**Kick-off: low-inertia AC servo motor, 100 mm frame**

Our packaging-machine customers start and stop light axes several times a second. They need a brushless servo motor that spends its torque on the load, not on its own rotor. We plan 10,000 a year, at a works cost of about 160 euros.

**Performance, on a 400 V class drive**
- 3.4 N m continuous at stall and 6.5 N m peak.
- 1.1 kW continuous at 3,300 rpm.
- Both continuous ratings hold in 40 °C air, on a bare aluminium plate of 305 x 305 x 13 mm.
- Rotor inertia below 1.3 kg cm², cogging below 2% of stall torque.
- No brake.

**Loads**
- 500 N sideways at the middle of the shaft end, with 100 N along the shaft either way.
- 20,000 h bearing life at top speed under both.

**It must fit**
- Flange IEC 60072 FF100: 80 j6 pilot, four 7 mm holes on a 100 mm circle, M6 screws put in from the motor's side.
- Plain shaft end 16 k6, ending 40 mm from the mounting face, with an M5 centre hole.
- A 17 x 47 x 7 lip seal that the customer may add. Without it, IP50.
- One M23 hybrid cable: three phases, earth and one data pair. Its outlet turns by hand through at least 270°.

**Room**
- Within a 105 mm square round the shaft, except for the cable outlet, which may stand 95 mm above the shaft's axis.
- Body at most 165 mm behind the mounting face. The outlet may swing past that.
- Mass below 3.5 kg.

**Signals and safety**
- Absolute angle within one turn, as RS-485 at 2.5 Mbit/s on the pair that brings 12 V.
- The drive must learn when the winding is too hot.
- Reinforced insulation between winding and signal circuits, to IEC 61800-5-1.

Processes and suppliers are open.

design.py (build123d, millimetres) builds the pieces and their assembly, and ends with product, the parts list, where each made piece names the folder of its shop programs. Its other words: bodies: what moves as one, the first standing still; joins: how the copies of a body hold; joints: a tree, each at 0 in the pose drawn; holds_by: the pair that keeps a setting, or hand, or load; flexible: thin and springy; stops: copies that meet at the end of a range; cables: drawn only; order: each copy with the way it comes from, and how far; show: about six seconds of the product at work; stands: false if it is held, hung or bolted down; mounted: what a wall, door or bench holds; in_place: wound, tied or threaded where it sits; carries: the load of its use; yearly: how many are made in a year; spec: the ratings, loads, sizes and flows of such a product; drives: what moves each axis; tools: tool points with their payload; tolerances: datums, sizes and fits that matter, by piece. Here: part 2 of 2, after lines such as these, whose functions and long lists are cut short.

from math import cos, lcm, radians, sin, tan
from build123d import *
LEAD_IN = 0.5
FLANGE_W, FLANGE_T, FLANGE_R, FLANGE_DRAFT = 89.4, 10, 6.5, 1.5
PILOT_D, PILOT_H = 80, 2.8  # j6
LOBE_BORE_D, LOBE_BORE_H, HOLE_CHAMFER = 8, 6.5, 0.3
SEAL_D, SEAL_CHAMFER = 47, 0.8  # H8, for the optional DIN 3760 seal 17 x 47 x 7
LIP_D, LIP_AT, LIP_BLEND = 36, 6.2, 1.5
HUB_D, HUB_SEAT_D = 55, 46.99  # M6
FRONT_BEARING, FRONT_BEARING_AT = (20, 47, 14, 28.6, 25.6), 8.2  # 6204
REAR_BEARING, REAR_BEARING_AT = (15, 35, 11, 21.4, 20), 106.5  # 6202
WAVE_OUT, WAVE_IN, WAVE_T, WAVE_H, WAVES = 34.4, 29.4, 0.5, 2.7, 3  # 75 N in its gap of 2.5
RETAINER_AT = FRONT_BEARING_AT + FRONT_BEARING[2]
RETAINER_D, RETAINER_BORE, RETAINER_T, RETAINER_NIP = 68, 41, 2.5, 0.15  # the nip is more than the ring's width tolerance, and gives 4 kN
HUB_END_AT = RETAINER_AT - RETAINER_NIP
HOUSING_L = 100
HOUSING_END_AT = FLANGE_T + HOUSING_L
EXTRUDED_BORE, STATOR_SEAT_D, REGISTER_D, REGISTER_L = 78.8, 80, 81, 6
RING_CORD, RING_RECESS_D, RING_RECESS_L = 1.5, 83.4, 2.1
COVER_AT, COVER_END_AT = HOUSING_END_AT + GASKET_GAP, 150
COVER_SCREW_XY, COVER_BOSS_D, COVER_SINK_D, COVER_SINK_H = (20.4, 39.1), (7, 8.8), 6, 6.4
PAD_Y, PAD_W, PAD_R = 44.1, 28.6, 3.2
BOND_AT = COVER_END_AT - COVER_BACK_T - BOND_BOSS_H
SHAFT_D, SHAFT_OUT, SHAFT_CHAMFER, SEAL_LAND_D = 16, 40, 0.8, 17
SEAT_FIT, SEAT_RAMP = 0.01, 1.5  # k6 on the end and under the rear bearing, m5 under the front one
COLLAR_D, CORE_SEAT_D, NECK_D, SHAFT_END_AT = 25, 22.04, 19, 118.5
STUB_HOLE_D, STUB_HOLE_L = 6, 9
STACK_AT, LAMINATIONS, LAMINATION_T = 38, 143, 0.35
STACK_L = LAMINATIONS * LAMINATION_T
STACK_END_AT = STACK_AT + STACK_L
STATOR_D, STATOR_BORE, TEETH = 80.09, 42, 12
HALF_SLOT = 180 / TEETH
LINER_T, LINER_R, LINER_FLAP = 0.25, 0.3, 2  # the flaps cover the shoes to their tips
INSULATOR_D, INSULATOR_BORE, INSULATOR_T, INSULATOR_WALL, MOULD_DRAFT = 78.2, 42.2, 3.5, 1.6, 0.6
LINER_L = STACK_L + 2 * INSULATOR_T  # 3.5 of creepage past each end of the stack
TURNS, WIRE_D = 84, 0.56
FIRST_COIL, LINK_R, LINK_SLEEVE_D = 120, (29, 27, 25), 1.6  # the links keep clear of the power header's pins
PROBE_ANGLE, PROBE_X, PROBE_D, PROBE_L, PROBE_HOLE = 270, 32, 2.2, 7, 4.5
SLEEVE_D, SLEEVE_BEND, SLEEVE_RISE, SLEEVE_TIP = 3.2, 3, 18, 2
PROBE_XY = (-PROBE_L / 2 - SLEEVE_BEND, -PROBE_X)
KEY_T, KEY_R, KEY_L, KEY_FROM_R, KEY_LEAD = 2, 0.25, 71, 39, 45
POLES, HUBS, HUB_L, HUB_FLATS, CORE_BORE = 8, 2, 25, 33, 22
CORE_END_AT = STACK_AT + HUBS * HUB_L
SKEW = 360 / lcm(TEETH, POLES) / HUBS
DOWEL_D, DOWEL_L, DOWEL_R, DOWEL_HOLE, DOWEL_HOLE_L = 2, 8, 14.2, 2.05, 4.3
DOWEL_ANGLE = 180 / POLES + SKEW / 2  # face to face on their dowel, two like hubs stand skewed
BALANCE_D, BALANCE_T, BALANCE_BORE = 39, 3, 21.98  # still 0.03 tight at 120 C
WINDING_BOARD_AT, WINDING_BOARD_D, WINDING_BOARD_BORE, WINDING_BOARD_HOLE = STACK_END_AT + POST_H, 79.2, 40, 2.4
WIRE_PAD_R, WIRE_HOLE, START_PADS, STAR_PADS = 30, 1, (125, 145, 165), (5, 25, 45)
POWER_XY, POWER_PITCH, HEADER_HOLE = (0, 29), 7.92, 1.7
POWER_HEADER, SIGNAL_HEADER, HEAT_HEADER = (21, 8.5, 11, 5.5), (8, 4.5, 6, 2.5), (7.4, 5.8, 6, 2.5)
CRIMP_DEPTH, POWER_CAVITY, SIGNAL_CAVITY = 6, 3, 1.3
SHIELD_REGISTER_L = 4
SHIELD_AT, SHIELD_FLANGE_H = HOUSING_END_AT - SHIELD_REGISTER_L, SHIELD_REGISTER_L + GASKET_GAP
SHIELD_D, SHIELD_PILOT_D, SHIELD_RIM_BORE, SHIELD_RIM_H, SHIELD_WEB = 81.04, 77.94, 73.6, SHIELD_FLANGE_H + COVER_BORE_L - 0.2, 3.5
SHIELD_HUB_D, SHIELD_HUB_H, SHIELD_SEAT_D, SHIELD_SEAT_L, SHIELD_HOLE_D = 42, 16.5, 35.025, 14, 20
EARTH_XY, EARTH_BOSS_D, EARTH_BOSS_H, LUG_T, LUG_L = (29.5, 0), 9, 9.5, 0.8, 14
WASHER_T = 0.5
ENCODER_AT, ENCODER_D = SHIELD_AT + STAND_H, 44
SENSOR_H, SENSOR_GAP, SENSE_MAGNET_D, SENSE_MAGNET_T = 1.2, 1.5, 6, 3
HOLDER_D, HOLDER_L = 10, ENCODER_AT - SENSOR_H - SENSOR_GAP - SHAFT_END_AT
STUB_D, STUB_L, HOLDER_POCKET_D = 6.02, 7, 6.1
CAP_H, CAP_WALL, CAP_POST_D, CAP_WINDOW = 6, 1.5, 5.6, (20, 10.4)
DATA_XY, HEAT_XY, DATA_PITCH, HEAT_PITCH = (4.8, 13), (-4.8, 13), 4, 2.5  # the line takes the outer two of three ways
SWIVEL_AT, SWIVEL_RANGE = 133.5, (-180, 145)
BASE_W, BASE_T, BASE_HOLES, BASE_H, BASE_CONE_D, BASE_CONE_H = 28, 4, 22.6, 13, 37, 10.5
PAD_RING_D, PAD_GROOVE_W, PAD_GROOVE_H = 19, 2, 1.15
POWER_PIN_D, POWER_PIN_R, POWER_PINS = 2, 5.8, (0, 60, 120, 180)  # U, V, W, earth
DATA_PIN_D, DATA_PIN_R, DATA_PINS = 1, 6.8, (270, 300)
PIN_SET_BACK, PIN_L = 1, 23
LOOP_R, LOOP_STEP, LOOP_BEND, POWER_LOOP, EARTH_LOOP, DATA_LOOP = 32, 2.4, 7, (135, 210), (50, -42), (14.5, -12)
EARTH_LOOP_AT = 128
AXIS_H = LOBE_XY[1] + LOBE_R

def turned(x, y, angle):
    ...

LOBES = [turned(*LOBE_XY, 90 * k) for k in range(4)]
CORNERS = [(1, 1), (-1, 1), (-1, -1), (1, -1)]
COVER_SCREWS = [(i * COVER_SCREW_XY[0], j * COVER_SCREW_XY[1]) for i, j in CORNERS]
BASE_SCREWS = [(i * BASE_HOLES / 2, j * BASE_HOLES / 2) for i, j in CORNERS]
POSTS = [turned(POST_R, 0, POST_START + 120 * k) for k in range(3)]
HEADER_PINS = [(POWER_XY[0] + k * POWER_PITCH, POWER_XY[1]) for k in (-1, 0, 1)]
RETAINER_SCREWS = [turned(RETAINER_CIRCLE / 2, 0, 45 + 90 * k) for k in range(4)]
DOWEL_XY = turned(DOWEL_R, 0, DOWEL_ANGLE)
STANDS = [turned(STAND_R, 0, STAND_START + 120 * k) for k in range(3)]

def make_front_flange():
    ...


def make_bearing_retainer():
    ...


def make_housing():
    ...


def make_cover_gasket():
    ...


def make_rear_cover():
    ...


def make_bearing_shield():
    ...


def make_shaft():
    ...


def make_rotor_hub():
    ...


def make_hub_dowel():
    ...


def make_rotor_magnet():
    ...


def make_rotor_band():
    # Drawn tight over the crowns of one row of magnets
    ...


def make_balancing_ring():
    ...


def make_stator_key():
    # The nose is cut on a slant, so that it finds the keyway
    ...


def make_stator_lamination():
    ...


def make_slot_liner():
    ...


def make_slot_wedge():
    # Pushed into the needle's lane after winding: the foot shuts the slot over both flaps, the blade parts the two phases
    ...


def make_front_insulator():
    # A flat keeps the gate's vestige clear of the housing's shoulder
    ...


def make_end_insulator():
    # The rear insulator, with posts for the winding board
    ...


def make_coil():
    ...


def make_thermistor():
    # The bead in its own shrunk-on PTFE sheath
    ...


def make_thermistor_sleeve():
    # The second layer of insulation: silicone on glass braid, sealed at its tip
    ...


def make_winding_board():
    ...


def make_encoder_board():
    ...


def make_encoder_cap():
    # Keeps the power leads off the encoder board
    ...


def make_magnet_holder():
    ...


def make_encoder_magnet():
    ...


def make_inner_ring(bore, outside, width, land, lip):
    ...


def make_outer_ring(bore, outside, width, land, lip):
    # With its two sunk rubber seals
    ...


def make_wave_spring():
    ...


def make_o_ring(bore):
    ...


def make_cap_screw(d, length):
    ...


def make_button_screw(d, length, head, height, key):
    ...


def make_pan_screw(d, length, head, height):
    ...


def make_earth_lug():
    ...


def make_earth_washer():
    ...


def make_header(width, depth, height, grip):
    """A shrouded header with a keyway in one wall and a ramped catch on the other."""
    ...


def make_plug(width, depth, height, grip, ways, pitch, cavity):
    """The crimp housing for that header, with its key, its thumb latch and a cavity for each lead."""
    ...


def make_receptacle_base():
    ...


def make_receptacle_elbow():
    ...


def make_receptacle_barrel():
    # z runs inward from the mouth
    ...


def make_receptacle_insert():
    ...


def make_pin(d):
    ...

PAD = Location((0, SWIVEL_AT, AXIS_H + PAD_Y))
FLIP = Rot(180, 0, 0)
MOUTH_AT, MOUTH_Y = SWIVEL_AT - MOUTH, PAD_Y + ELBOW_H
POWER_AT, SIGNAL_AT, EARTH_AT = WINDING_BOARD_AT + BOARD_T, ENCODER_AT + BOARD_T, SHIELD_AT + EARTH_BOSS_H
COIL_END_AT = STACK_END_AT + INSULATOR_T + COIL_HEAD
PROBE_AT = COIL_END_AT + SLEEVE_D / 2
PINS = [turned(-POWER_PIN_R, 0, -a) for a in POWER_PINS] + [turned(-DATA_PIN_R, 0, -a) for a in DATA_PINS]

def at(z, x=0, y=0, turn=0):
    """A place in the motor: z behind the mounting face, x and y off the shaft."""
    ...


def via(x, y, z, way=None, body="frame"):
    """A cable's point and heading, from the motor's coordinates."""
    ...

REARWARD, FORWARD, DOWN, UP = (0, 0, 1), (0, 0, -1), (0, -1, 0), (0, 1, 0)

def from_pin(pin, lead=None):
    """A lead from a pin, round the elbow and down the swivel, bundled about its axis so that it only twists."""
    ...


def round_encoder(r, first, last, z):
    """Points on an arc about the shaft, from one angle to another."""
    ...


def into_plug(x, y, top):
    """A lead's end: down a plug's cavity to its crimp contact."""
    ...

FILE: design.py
def leads():
    """Each lead from the receptacle, but for the cover's own earth, lies in a loop, so that it can be plugged with the cover held off, and has slack for the swivel."""
    power_top, signal_top = POWER_AT + sum(POWER_HEADER[2:]), SIGNAL_AT + sum(SIGNAL_HEADER[2:])
    over_cap, found = signal_top + 3.5, []
    for k, colour in enumerate(("brown", "black", "grey")):
        (pin_x, pin_y), r, home = HEADER_PINS[k], LOOP_R - k * LOOP_STEP, power_top + LOOP_BEND + k * LOOP_STEP
        found.append({"d": 2, "finish": f"{colour} plastic", "through": [
            *from_pin(k), *round_encoder(r, *POWER_LOOP, home + 2 * LOOP_BEND), via(*turned(r - 1, LOOP_BEND, POWER_LOOP[1]), home + LOOP_BEND, FORWARD),
            *round_encoder(r, POWER_LOOP[1], POWER_LOOP[0] + 20, home), via(pin_x - home + power_top, pin_y - 2, home, (1, 0.3, 0)), *into_plug(pin_x, pin_y, power_top)]})
    bend = (EARTH_LOOP_AT - EARTH_AT - 2) / 2
    found.append({"d": 2, "finish": "green plastic", "through": [
        *from_pin(3), *round_encoder(EARTH_XY[0], *EARTH_LOOP, EARTH_LOOP_AT), via(*turned(LOOP_R, -LOOP_BEND, EARTH_LOOP[1]), EARTH_LOOP_AT - bend, FORWARD),
        via(EARTH_XY[0], -LUG_L, EARTH_AT + 2, UP)]})
    found.append({"d": 2, "finish": "green plastic", "through": [
        *from_pin(3, 6), via(LUG_L, LOOP_R - 4, SWIVEL_AT, (1, -0.3, 0)), via(EARTH_XY[0], LUG_L, BOND_AT - 2, DOWN)]})
    for pin, side, colour in ((4, 1, "blue"), (5, -1, "white")):
        x, far = DATA_XY[0] + side * DATA_PITCH / 2, DATA_LOOP[0] - side
        found.append({"d": 1, "finish": f"{colour} plastic", "through": [
            *from_pin(pin), via(DATA_LOOP[0], DATA_XY[1], over_cap + 2 - side, DOWN), via(far, DATA_LOOP[1], over_cap, DOWN),
            via((x + far) / 2, DATA_LOOP[1] - (far - x) / 2, over_cap, (-1, 0, 0)), via(x, DATA_LOOP[1], over_cap, UP),
            via(x, DATA_XY[1] - 4, over_cap, UP), *into_plug(x, DATA_XY[1], signal_top)]})
    for side in (-1, 1):
        (x, y), home = (PROBE_XY[0], PROBE_XY[1] + side * PROBE_D / 5), HEAT_XY[0] + side * HEAT_PITCH / 2
        found.append({"d": 0.8, "finish": "red plastic", "through": [
            via(-PROBE_L / 2, y, PROBE_AT, (-1, 0, 0)), via(x, y, PROBE_AT + SLEEVE_BEND, REARWARD), via(x, y, over_cap - 8, REARWARD),
            via(home, y + 8, over_cap, UP), via(home, HEAT_XY[1] - 4, over_cap, UP), *into_plug(home, HEAT_XY[1], signal_top)]})
    return found


def winding_wires():
    """Each phase: from its pad on the board through four coils a quarter turn apart to the star point.

    Every link and tail runs in 4 kV silicone-glass sleeving. The links lie on the coil heads, the tails over them, and the varnish sets them there.
    """
    low, high, found = COIL_END_AT + LINK_SLEEVE_D / 2, COIL_END_AT + 1.55 * LINK_SLEEVE_D, []
    for phase, (start, star) in enumerate(zip(START_PADS, STAR_PADS)):
        r, first = LINK_R[phase], FIRST_COIL + 2 * HALF_SLOT * phase
        runs = [[(r, first + 90 * k + a, low) for a in (3, 15, 30, 45, 60, 75, 87)] for k in range(3)]
        for end, pad in ((first - 3, start), (first - 87, star)):
            over = [(r + share * (WIRE_PAD_R - r), end + share * (pad - end), high) for share in (0.25, 0.5, 0.8)]
            runs.append([(r, end, low), *over, (WIRE_PAD_R, pad, WINDING_BOARD_AT)])
        found += [{"d": LINK_SLEEVE_D, "finish": "white plastic", "through": [via(*turned(radius, 0, angle), z) for radius, angle, z in run]} for run in runs]
    return found


def copies(name, count):
    return [f"{name}-{k + 1}" for k in range(count)]


def put(names, way, travel):
    return {"put": [names] if isinstance(names, str) else names, "from": way, "travel": travel}


def fit(d, z, under, over):
    """A round seat and its limits, in microns from the diameter as drawn."""
    return {"at": [d / 2, 0, z], "size": [under / 1000, over / 1000]}


def shoulder_at(d, z, within=0.05):
    """A face that sets the retainer's nip or the wave spring's gap."""
    return {"at": [d / 2, 0, z], "place": within}


FRONT, REAR, ABOVE, BELOW = [0, -1, 0], [0, 1, 0], [0, 0, 1], [0, 0, -1]
STACK, LINERS, COILS, MAGNETS = copies("Stator lamination", LAMINATIONS), copies("Slot liner", TEETH), copies("Coil", TEETH), copies("Rotor magnet", HUBS * POLES)
WEDGES, BANDS, PROBED_COIL = copies("Slot wedge", TEETH), copies("Rotor band", HUBS), COILS[PROBE_ANGLE * TEETH // 360]
MAGNET_ANGLES = [row * SKEW + pole * 360 / POLES for row in range(HUBS) for pole in range(POLES)]
SWIVELLING = ["Receptacle elbow-1", "Receptacle barrel-1", "Receptacle insert-1", *copies("Power pin", len(POWER_PINS)), *copies("Data pin", len(DATA_PINS))]
ON_SHAFT = ["Balancing ring-1", *copies("Rotor hub", HUBS), "Balancing ring-2"]
RECEPTACLE = "M23 hybrid receptacle, angled, with friction swivel, 630 V 30 A"
THERMISTOR = "NTC winding thermistor 10k, 200 C, double-sleeved, PTFE leads, reinforced insulation to IEC 61800-5-1, tested at 4 kV"

if __name__ == "__main__":
    lamination, liner, coil = make_stator_lamination(), make_slot_liner(), make_coil()
    hub, magnet, balancing_ring = make_rotor_hub(), make_rotor_magnet(), make_balancing_ring()
    flange_screw, cover_screw, base_screw, encoder_screw = make_cap_screw(4, 16), make_cap_screw(3, 40), make_cap_screw(3, 10), make_cap_screw(2.5, 12)
    board_screw, power_pin, data_pin = make_pan_screw(2.2, 6.5, 4.2, 1.6), make_pin(POWER_PIN_D), make_pin(DATA_PIN_D)
    wedge, band, retainer_screw = make_slot_wedge(), make_rotor_band(), make_button_screw(3, 10, 5.7, 1.65, 2)
    lug, earth_washer, earth_screw = make_earth_lug(), make_earth_washer(), make_cap_screw(4, 8)
    earth_bosses = (at(EARTH_AT, *EARTH_XY, 180), at(BOND_AT, *EARTH_XY, 180) * FLIP)
    assembly = Compound(children=[
        at(FLANGE_T) * make_housing(),  # Housing-1
        at(0) * make_front_flange(),  # Front flange-1
        at(FLANGE_T + RING_RECESS_L / 2) * make_o_ring(REGISTER_D),  # Flange O-ring-1
        *[at(LOBE_BORE_H, x, y) * FLIP * flange_screw for x, y in LOBES],  # Flange screw
        at(FRONT_BEARING_AT) * make_outer_ring(*FRONT_BEARING),  # Front bearing outer ring-1
        at(FRONT_BEARING_AT) * make_inner_ring(*FRONT_BEARING),  # Front bearing inner ring-1
        at(RETAINER_AT) * make_bearing_retainer(),  # Bearing retainer-1
        *[at(RETAINER_AT + RETAINER_T, x, y) * retainer_screw for x, y in RETAINER_SCREWS],  # Retainer screw
        *[at(STACK_AT + k * LAMINATION_T) * lamination for k in range(LAMINATIONS)],  # Stator lamination
        *[at(STACK_AT - INSULATOR_T, turn=(2 * k + 1) * HALF_SLOT) * liner for k in range(TEETH)],  # Slot liner
        *[at(STACK_AT - INSULATOR_T, turn=(2 * k + 1) * HALF_SLOT) * wedge for k in range(TEETH)],  # Slot wedge
        at(STACK_AT, 0, -KEY_FROM_R - KEY_T / 2) * make_stator_key(),  # Stator key-1
        at(STACK_AT) * FLIP * make_front_insulator(),  # Front insulator-1
        at(STACK_END_AT) * make_end_insulator(),  # End insulator-1
        *[at(STACK_AT + STACK_L / 2, turn=2 * k * HALF_SLOT) * coil for k in range(TEETH)],  # Coil
        at(PROBE_AT, 0, -PROBE_X) * make_thermistor(),  # Thermistor-1
        at(PROBE_AT, 0, -PROBE_X) * make_thermistor_sleeve(),  # Thermistor sleeve-1
        at(WINDING_BOARD_AT) * make_winding_board(),  # Winding board-1
        *[at(POWER_AT, x, y) * board_screw for x, y in POSTS],  # Board screw
        at(POWER_AT, *POWER_XY) * make_header(*POWER_HEADER),  # Power header-1
        at(POWER_AT, *POWER_XY) * make_plug(*POWER_HEADER, len(HEADER_PINS), POWER_PITCH, POWER_CAVITY),  # Power plug-1
        at(0) * make_shaft(),  # Shaft-1
        *[at(z) * balancing_ring for z in (STACK_AT - BALANCE_T, CORE_END_AT)],  # Balancing ring
        at(STACK_AT) * hub,  # Rotor hub-1
        at(CORE_END_AT, turn=2 * DOWEL_ANGLE) * FLIP * hub,  # Rotor hub-2
        at(STACK_AT + HUB_L - DOWEL_HOLE_L, *DOWEL_XY) * make_hub_dowel(),  # Hub dowel-1
        *[at(STACK_AT + k // POLES * HUB_L, turn=angle) * magnet for k, angle in enumerate(MAGNET_ANGLES)],  # Rotor magnet
        *[at(STACK_AT + row * HUB_L, turn=row * SKEW) * band for row in range(HUBS)],  # Rotor band
        at(REAR_BEARING_AT) * make_outer_ring(*REAR_BEARING),  # Rear bearing outer ring-1
        at(REAR_BEARING_AT) * make_inner_ring(*REAR_BEARING),  # Rear bearing inner ring-1
        at(SHIELD_AT + SHIELD_SEAT_L - WAVE_H) * make_wave_spring(),  # Wave spring-1
        at(SHIELD_AT) * make_bearing_shield(),  # Bearing shield-1
        *[boss * lug for boss in earth_bosses],  # Earth lug
        *[boss * Pos(0, 0, LUG_T) * earth_washer for boss in earth_bosses],  # Earth washer
        *[boss * Pos(0, 0, LUG_T + WASHER_T) * earth_screw for boss in earth_bosses],  # Earth screw
        at(SHAFT_END_AT) * make_magnet_holder(),  # Magnet holder-1
        at(SHAFT_END_AT + HOLDER_L - SENSE_MAGNET_T) * make_encoder_magnet(),  # Encoder magnet-1
        at(ENCODER_AT) * make_encoder_board(),  # Encoder board-1
        at(SIGNAL_AT, *DATA_XY) * make_header(*SIGNAL_HEADER),  # Signal header-1
        at(SIGNAL_AT, *DATA_XY) * make_plug(*SIGNAL_HEADER, 3, DATA_PITCH / 2, SIGNAL_CAVITY),  # Signal plug-1
        at(SIGNAL_AT, *HEAT_XY) * make_header(*HEAT_HEADER),  # Thermistor header-1
        at(SIGNAL_AT, *HEAT_XY) * make_plug(*HEAT_HEADER, 2, HEAT_PITCH, SIGNAL_CAVITY),  # Thermistor plug-1
        at(SIGNAL_AT) * make_encoder_cap(),  # Encoder cap-1
        *[at(SIGNAL_AT + CAP_H, x, y) * encoder_screw for x, y in STANDS],  # Encoder screw
        at(HOUSING_END_AT) * make_cover_gasket(),  # Cover gasket-1
        at(COVER_AT) * make_rear_cover(),  # Rear cover-1
        *[at(COVER_END_AT - COVER_SINK_H, x, y) * cover_screw for x, y in COVER_SCREWS],  # Cover screw
        PAD * Pos(0, 0, PAD_GROOVE_H / 2) * make_o_ring(PAD_RING_D),  # Receptacle O-ring-1
        PAD * make_receptacle_base(),  # Receptacle base-1
        *[PAD * Pos(x, y, BASE_T) * base_screw for x, y in BASE_SCREWS],  # Receptacle screw
        PAD * make_receptacle_elbow(),  # Receptacle elbow-1
        at(MOUTH_AT, 0, MOUTH_Y) * make_receptacle_barrel(),  # Receptacle barrel-1
        at(MOUTH_AT, 0, MOUTH_Y) * make_receptacle_insert(),  # Receptacle insert-1
        *[at(MOUTH_AT + PIN_SET_BACK, x, MOUTH_Y + y) * power_pin for x, y in PINS[:len(POWER_PINS)]],  # Power pin
        *[at(MOUTH_AT + PIN_SET_BACK, x, MOUTH_Y + y) * data_pin for x, y in PINS[len(POWER_PINS):]],  # Data pin
    ])

product = {
    "name": "Low-inertia AC servo motor, 100 mm frame",
    "yearly": 10000,
    "pieces": {
        "Housing": {"folder": "housing", "material": "aluminium 6063-T6", "finish": "black paint"},
        "Front flange": {"folder": "front_flange", "material": "aluminium A356", "finish": "aluminium"},
        "Rear cover": {"folder": "rear_cover", "material": "aluminium A380", "finish": "black paint"},
        "Bearing shield": {"folder": "bearing_shield", "material": "aluminium A380", "finish": "aluminium"},
        "Cover gasket": {"folder": "cover_gasket", "material": "foam", "finish": "black rubber"},  # closed-cell silicone sponge, 200 C
        "Bearing retainer": {"folder": "bearing_retainer", "material": "structural steel S355", "finish": "zinc steel"},
        "Shaft": {"folder": "shaft", "material": "steel C45", "finish": "steel"},
        "Rotor hub": {"folder": "rotor_hub", "material": "sintered steel", "finish": "steel"},
        "Balancing ring": {"folder": "balancing_ring", "material": "aluminium 6061-T6", "finish": "aluminium"},
        "Magnet holder": {"folder": "magnet_holder", "material": "brass C360", "finish": "brass"},
        "Stator lamination": {"folder": "stator_lamination", "material": "electrical steel M270-35A", "finish": "steel"},
        "Stator key": {"folder": "stator_key", "material": "steel C45", "finish": "steel"},
        "End insulator": {"folder": "end_insulator", "material": "PPS-GF40", "finish": "#d8c8a0 plastic"},
        "Front insulator": {"folder": "front_insulator", "material": "PPS-GF40", "finish": "#d8c8a0 plastic"},
        "Slot wedge": {"folder": "slot_wedge", "material": "PPS-GF40", "finish": "#d8c8a0 plastic"},
        "Encoder cap": {"folder": "encoder_cap", "material": "PPS-GF40", "finish": "dark grey plastic"},
        "Winding board": {"folder": "winding_board", "material": "FR4", "finish": "green plastic"},
        "Encoder board": {"folder": "encoder_board", "material": "FR4", "finish": "green plastic"},
        "Slot liner": {"bought": f"aramid slot paper {LINER_T}, class H, {LINER_L:g} long", "material": "aramid paper", "finish": "white plastic", "grams": 0.5},
        "Coil": {"bought": f"enamelled copper winding wire {WIRE_D}, grade 2, class H, {TURNS} turns", "material": "copper", "finish": "copper", "grams": 26},
        "Rotor magnet": {"bought": "NdFeB N42UH loaf magnet 25 x 11.2 x 3.75, crown R14", "material": "NdFeB", "finish": "nickel", "grams": 7.1},
        "Rotor band": {"bought": "resin-bonded glass banding tape 0.25", "material": "glass fibre", "finish": "#c9b26b plastic", "grams": 1.5},
        "Encoder magnet": {"bought": "NdFeB N35SH disc magnet 6 x 3, magnetised across its diameter", "material": "NdFeB", "finish": "nickel", "grams": 0.6},
        "Thermistor": {"bought": THERMISTOR, "material": "PTFE", "finish": "blue plastic", "grams": 0.3},
        "Thermistor sleeve": {"bought": THERMISTOR, "material": "silicone", "finish": "white plastic", "grams": 0.2},
        "Hub dowel": {"bought": "ISO2338 2x8"},
        # Both are 2RS C3, with FKM seals and polyurea grease for 160 C; balls, cage and black seals are drawn as one with the outer ring
        "Front bearing outer ring": {"bought": "BEARING 6204", "finish": "blackened steel"},
        "Front bearing inner ring": {"bought": "BEARING 6204"},
        "Rear bearing outer ring": {"bought": "BEARING 6202", "finish": "blackened steel"},
        "Rear bearing inner ring": {"bought": "BEARING 6202"},
        "Wave spring": {"bought": "bearing wave spring washer 34.4 x 29.4 x 0.5, free height 3.5", "material": "spring steel", "finish": "steel", "grams": 1, "flexible": True},
        "Flange O-ring": {"bought": "ORING 81x1.5", "material": "rubber FKM"},
        "Receptacle O-ring": {"bought": "ORING 19x1.5", "material": "rubber FKM"},
        # Retainer, flange, cover, receptacle and encoder screws come with a locking patch on the thread
        "Retainer screw": {"bought": "ISO7380 M3x10"},
        "Flange screw": {"bought": "ISO4762 M4x16", "finish": "blackened steel"},
        "Cover screw": {"bought": "ISO4762 M3x40", "finish": "blackened steel"},
        "Receptacle screw": {"bought": "ISO4762 M3x10", "finish": "blackened steel"},
        "Encoder screw": {"bought": "ISO4762 M2.5x12"},
        "Earth screw": {"bought": "ISO4762 M4x8"},
        "Earth washer": {"bought": "DIN137 M4"},
        "Board screw": {"bought": "TAPPING 2.2x6.5"},
        "Earth lug": {"bought": "crimp ring terminal M4, 0.75 mm2", "material": "copper", "finish": "zinc steel", "grams": 0.8},
        "Power header": {"bought": "keyed 3-way board header, 7.92 pitch, 600 V 10 A, 150 C", "material": "PA46-GF30 V0", "finish": "white plastic", "grams": 1.5},
        "Power plug": {"bought": "keyed 3-way crimp plug with thumb latch, 7.92 pitch, 600 V 10 A, 150 C", "material": "PA46-GF30 V0", "finish": "white plastic", "grams": 2.5},
        "Signal header": {"bought": "keyed 3-way board header, 2.0 pitch, 2 A, 125 C", "material": "PA6-GF30 V0", "finish": "white plastic", "grams": 0.2},
        "Signal plug": {"bought": "keyed 3-way crimp plug with thumb latch, 2.0 pitch, 2 A, 125 C", "material": "PA6-GF30 V0", "finish": "white plastic", "grams": 0.2},
        "Thermistor header": {"bought": "keyed 2-way board header, 2.5 pitch, 3 A, 125 C", "material": "PA6-GF30 V0", "finish": "red plastic", "grams": 0.2},
        "Thermistor plug": {"bought": "keyed 2-way crimp plug with thumb latch, 2.5 pitch, 3 A, 125 C", "material": "PA6-GF30 V0", "finish": "red plastic", "grams": 0.2},
        "Receptacle base": {"bought": RECEPTACLE, "material": "zinc", "finish": "black paint", "grams": 30},
        "Receptacle elbow": {"bought": RECEPTACLE, "material": "zinc", "finish": "black paint", "grams": 62},
        "Receptacle barrel": {"bought": RECEPTACLE, "material": "brass", "finish": "nickel", "grams": 14},
        "Receptacle insert": {"bought": RECEPTACLE, "material": "PA6 V0", "finish": "#42140d plastic", "grams": 4},
        "Power pin": {"bought": RECEPTACLE, "material": "brass", "finish": "gold", "grams": 0.6},
        "Data pin": {"bought": RECEPTACLE, "material": "brass", "finish": "gold", "grams": 0.15},
    },
    "bodies": {
        "frame": ["Housing-1"],
        "rotor": ["Shaft-1", *ON_SHAFT, "Hub dowel-1", *MAGNETS, *BANDS, "Front bearing inner ring-1", "Rear bearing inner ring-1", "Magnet holder-1", "Encoder magnet-1"],
        "receptacle": SWIVELLING,
    },
    "joins": [
        *[[a, b, "glue"] for a, b in zip(STACK, STACK[1:])],  # bonding varnish
        *[[sheet, "Housing-1", "press"] for sheet in STACK],  # shrink fit in a K6 bore, over a film of retaining compound for 200 C
        ["Stator key-1", "Housing-1", "glue"],  # the same compound; the stack's notch grips the key's flanks, 0.06 tight
        *[[name, "End insulator-1", "tie"] for name in COILS],  # wound round its tooth and both insulators
        *[[name, winding, "glue"] for name, winding in zip(LINERS, COILS)],  # impregnating varnish
        *[[name, paper, "glue"] for name, paper in zip(WEDGES, LINERS)],
        ["Front insulator-1", STACK[0], "glue"], ["End insulator-1", STACK[-1], "glue"], ["Thermistor sleeve-1", PROBED_COIL, "glue"],
        *[[name, "Shaft-1", "press"] for name in (*ON_SHAFT, "Front bearing inner ring-1", "Rear bearing inner ring-1", "Magnet holder-1")],
        *[[name, f"Rotor hub-{k // POLES + 1}", "glue"] for k, name in enumerate(MAGNETS)],
        ["Balancing ring-1", "Rotor hub-1", "glue"], ["Balancing ring-2", "Rotor hub-2", "glue"],
        *[[BANDS[k // POLES], name, "glue"] for k, name in enumerate(MAGNETS)], ["Encoder magnet-1", "Magnet holder-1", "glue"],
        ["Bearing shield-1", "Housing-1", "press"], ["Front bearing outer ring-1", "Front flange-1", "press"],
        ["Power header-1", "Winding board-1", "solder"], ["Power plug-1", "Power header-1", "snap"],
        *[[f"{kind} header-1", "Encoder board-1", "solder"] for kind in ("Signal", "Thermistor")],
        *[[f"{kind} plug-1", f"{kind} header-1", "snap"] for kind in ("Signal", "Thermistor")],
    ],
    "joints": [
        {"name": "shaft", "type": "hinge", "on": "frame", "moves": "rotor", "at": [0, FRONT_BEARING_AT, AXIS_H], "axis": FRONT},
        {"name": "swivel", "type": "hinge", "on": "frame", "moves": "receptacle", "at": [0, SWIVEL_AT, AXIS_H + PAD_Y + BASE_H], "axis": ABOVE,
         "range": list(SWIVEL_RANGE), "holds_by": ["Receptacle base-1", "Receptacle elbow-1"]},
    ],
    "stops": [{"joint": "swivel", "at": end, "between": ["Receptacle elbow-1", "Receptacle base-1"]} for end in SWIVEL_RANGE],
    # A phase has 3.3 ohms cold. The continuous rating holds with the flange on a 305 x 305 x 13 aluminium plate.
    "drives": [{"joint": "shaft", "by": ["Stator lamination-25", "Rotor magnet-1"], "rated": 3.4, "peak": 6.5, "speed": 3300 * 6, "brake": False}],
    "tools": [{"on": "Shaft-1", "at": [0, -SHAFT_OUT / 2, AXIS_H], "payload_kg": 50}],  # a side load, as from a belt
    # Both rails come from the servo drive in its cabinet, which also holds the fuses, the current limit and the stop circuit, through the receptacle.
    #   Motor: three phases, 400 V class, 4.2 A crest, 8.5 A peak: pins U, V, W, 0.75 mm2 leads, power plug, winding board, coils, star point.
    #   Earth: two 0.75 mm2 leads crimped in the fourth power pin, each to a ring lug under its own screw and spring washer on a bare boss:
    #     one on the bearing shield, which is clamped in the housing, and one in the cover, on whose bare pad the receptacle stands.
    #   Encoder: 12 V, 30 mA: data pins, signal plug, encoder board; its step-down converter gives 3.3 V, 80 mA, and loses 0.06 W.
    #     The same pair carries half-duplex RS-485, 2.5 Mbit/s UART frames in a DC-free code, which the drive's feedback input is set to read.
    #   Thermistor: two sleeved leads, thermistor plug, analogue input of the encoder board. There is no brake and no fan.
    # The leads from the receptacle are insulated with ETFE, 600 V, 150 C.
    "cables": leads() + winding_wires(),
    "order": [
        {"group": "stator", "steps": [
            {"put": STACK[:1]}, *[put(sheet, REAR, 5) for sheet in STACK[1:]],
            put("Front insulator-1", FRONT, 15), put("End insulator-1", REAR, 15), put(LINERS, REAR, 70),
            {"put": COILS, "in_place": "wound"}, put(WEDGES, REAR, 70), put(["Thermistor-1", "Thermistor sleeve-1"], REAR, 25),
            {"group": "winding board", "steps": [{"put": ["Winding board-1"]}, put("Power header-1", REAR, 10)]},
            put("@winding board", REAR, 25), put(copies("Board screw", len(POSTS)), REAR, 20), put("Stator key-1", BELOW, 10)]},

        # The finished stator is varnished under vacuum, class H, and tested at 2 kV to earth and 4 kV to the thermistor
        {"group": "rotor", "steps": [
            {"group": "core", "steps": [{"put": ["Rotor hub-1"]}, put("Hub dowel-1", REAR, 10), put("Rotor hub-2", REAR, 10)]},
            {"put": ["Shaft-1"]}, *[put(name, REAR, 90) for name in ("Balancing ring-1", "@core", "Balancing ring-2")],
            *[put(name, [round(-cos(radians(angle)), 4), 0, round(sin(radians(angle)), 4)], 10) for name, angle in zip(MAGNETS, MAGNET_ANGLES)],
            *[{"put": [name], "in_place": "wound"} for name in BANDS],
            put(["Rear bearing inner ring-1", "Rear bearing outer ring-1"], REAR, 20), put("Magnet holder-1", REAR, 15), put("Encoder magnet-1", REAR, 10)]},
        {"group": "drive end", "steps": [
            {"put": ["Front flange-1"]}, put(["Front bearing inner ring-1", "Front bearing outer ring-1"], REAR, 25),
            put("Bearing retainer-1", REAR, 10), put(copies("Retainer screw", len(RETAINER_SCREWS)), REAR, 20), put("Flange O-ring-1", REAR, 25),
            put("@rotor", REAR, 75)]},  # a tube through the seal bore backs the inner ring
        {"group": "shield", "steps": [{"put": ["Bearing shield-1"]}, put("Wave spring-1", FRONT, 20)]},
        {"group": "encoder", "steps": [{"put": ["Encoder board-1"]}, put(["Signal header-1", "Thermistor header-1"], REAR, 10)]},
        {"group": "cover", "steps": [
            {"put": ["Rear cover-1"]}, put("Receptacle O-ring-1", ABOVE, 10), put(["Receptacle base-1", *SWIVELLING], ABOVE, 15),
            # The screws go straight down, the front two with the elbow swivelled to the back
            *[{"put": [f"Receptacle screw-{k + 1}"], "path": [[0, 0, 10.1], [15 * i, 0, 0]]} for k, (i, j) in enumerate(CORNERS)],
            put("Earth lug-2", FRONT, 35), put("Earth washer-2", FRONT, 35), put("Earth screw-2", FRONT, 40)]},
        {"put": ["Housing-1"]}, put("@stator", REAR, 95),  # while the housing is at 160 C
        put("@drive end", FRONT, 125), put(copies("Flange screw", len(LOBES)), FRONT, 30), put("@shield", REAR, 30),
        put("@encoder", REAR, 15), put("Encoder cap-1", REAR, 15), put(copies("Encoder screw", len(STANDS)), REAR, 20),
        put("Cover gasket-1", REAR, 40), put("Earth lug-1", REAR, 35), put("Earth washer-1", REAR, 35), put("Earth screw-1", REAR, 35),
        put("Power plug-1", REAR, 45), put(["Signal plug-1", "Thermistor plug-1"], REAR, 15),
        put("@cover", REAR, 45), put(copies("Cover screw", len(COVER_SCREWS)), REAR, 50),
    ],
    "show": [{"move": {"swivel": -180}, "seconds": 1}, {"move": {"swivel": 0}, "seconds": 1},
             {"move": {"shaft": 180}, "seconds": 0.7}, {"move": {"shaft": -90}, "seconds": 0.8}, {"move": {"shaft": 1440}, "seconds": 2.5, "steady": True}],
    "carries": [{"on": ["Shaft-1"], "newtons": 500}],
    "tolerances": {
        "Shaft": {"datums": [[FRONT_BEARING[0] / 2 + 1, 0, RETAINER_AT], [CORE_SEAT_D / 2, 0, STACK_AT]], "features": [
            fit(SHAFT_D + SEAT_FIT, -SHAFT_OUT / 2, -9, 2),  # 16 k6
            fit(FRONT_BEARING[0] + SEAT_FIT, RETAINER_AT - 2, -2, 7),  # 20 m5
            fit(REAR_BEARING[0] + SEAT_FIT, REAR_BEARING_AT + 2, -9, 2),  # 15 k6
            fit(CORE_SEAT_D, STACK_AT, -13, 0), fit(STUB_HOLE_D, SHAFT_END_AT - 2, 0, 12),  # h6, H7
            shoulder_at(FRONT_BEARING[0] + 2, RETAINER_AT), shoulder_at(NECK_D - 2, REAR_BEARING_AT)]},
        "Rotor hub": {"datums": [[DOWEL_R, 0, HUB_L], [CORE_BORE / 2, 0, HUB_L / 2]], "features": [fit(CORE_BORE, HUB_L / 2, 0, 13)]},  # H6
        "Balancing ring": {"datums": [[DOWEL_R, 0, BALANCE_T], [BALANCE_BORE / 2, 0, BALANCE_T / 2]],
                           "features": [fit(BALANCE_BORE, BALANCE_T / 2, 0, 13)]},  # H6
        "Magnet holder": {"features": [fit(STUB_D, -STUB_L / 2, -2, 8)]},
        "Stator lamination": {"features": [fit(STATOR_D, LAMINATION_T / 2, -60, 35)]},
        "Front flange": {"features": [
            fit(PILOT_D, -PILOT_H / 2, -7, 12), fit(HUB_SEAT_D, HUB_END_AT - 2, -10, 8),  # 80 j6, and 47 M6 but 0.002 wider on its loose side
            fit(SEAL_D, 0, 0, 39),  # 47 H8
            shoulder_at(LIP_D + 2, FRONT_BEARING_AT, 0.02), shoulder_at(HUB_D - 2, HUB_END_AT, 0.02)]},
        "Housing": {"features": [
            fit(STATOR_SEAT_D, HOUSING_L / 2, -15, 4), fit(REGISTER_D, HOUSING_L - 2, -11, 11),  # 80 K6, 81 JS6
            shoulder_at(REGISTER_D - LEAD_IN, HOUSING_L - SHIELD_REGISTER_L)]},
        "Bearing shield": {"features": [
            fit(SHIELD_D, 2, -17, 5), fit(SHIELD_SEAT_D, 2, 0, 16),  # 81 n6, 35 F6
            shoulder_at(SHIELD_SEAT_D - 2, SHIELD_SEAT_L), shoulder_at(SHIELD_D - 2, 0)]},
    },
    "stands": False,
    "mounted": ["Front flange-1"],
    "spec": {"grams": 3000,
             "volts": 400, "watts": 1100, "ip": 50, "mates": [["Front flange-1", "PCD 100"], ["Shaft-1", "M5"]],
             "loads": [{"joint": "shaft", "newton_metres": 6.5}]},
}
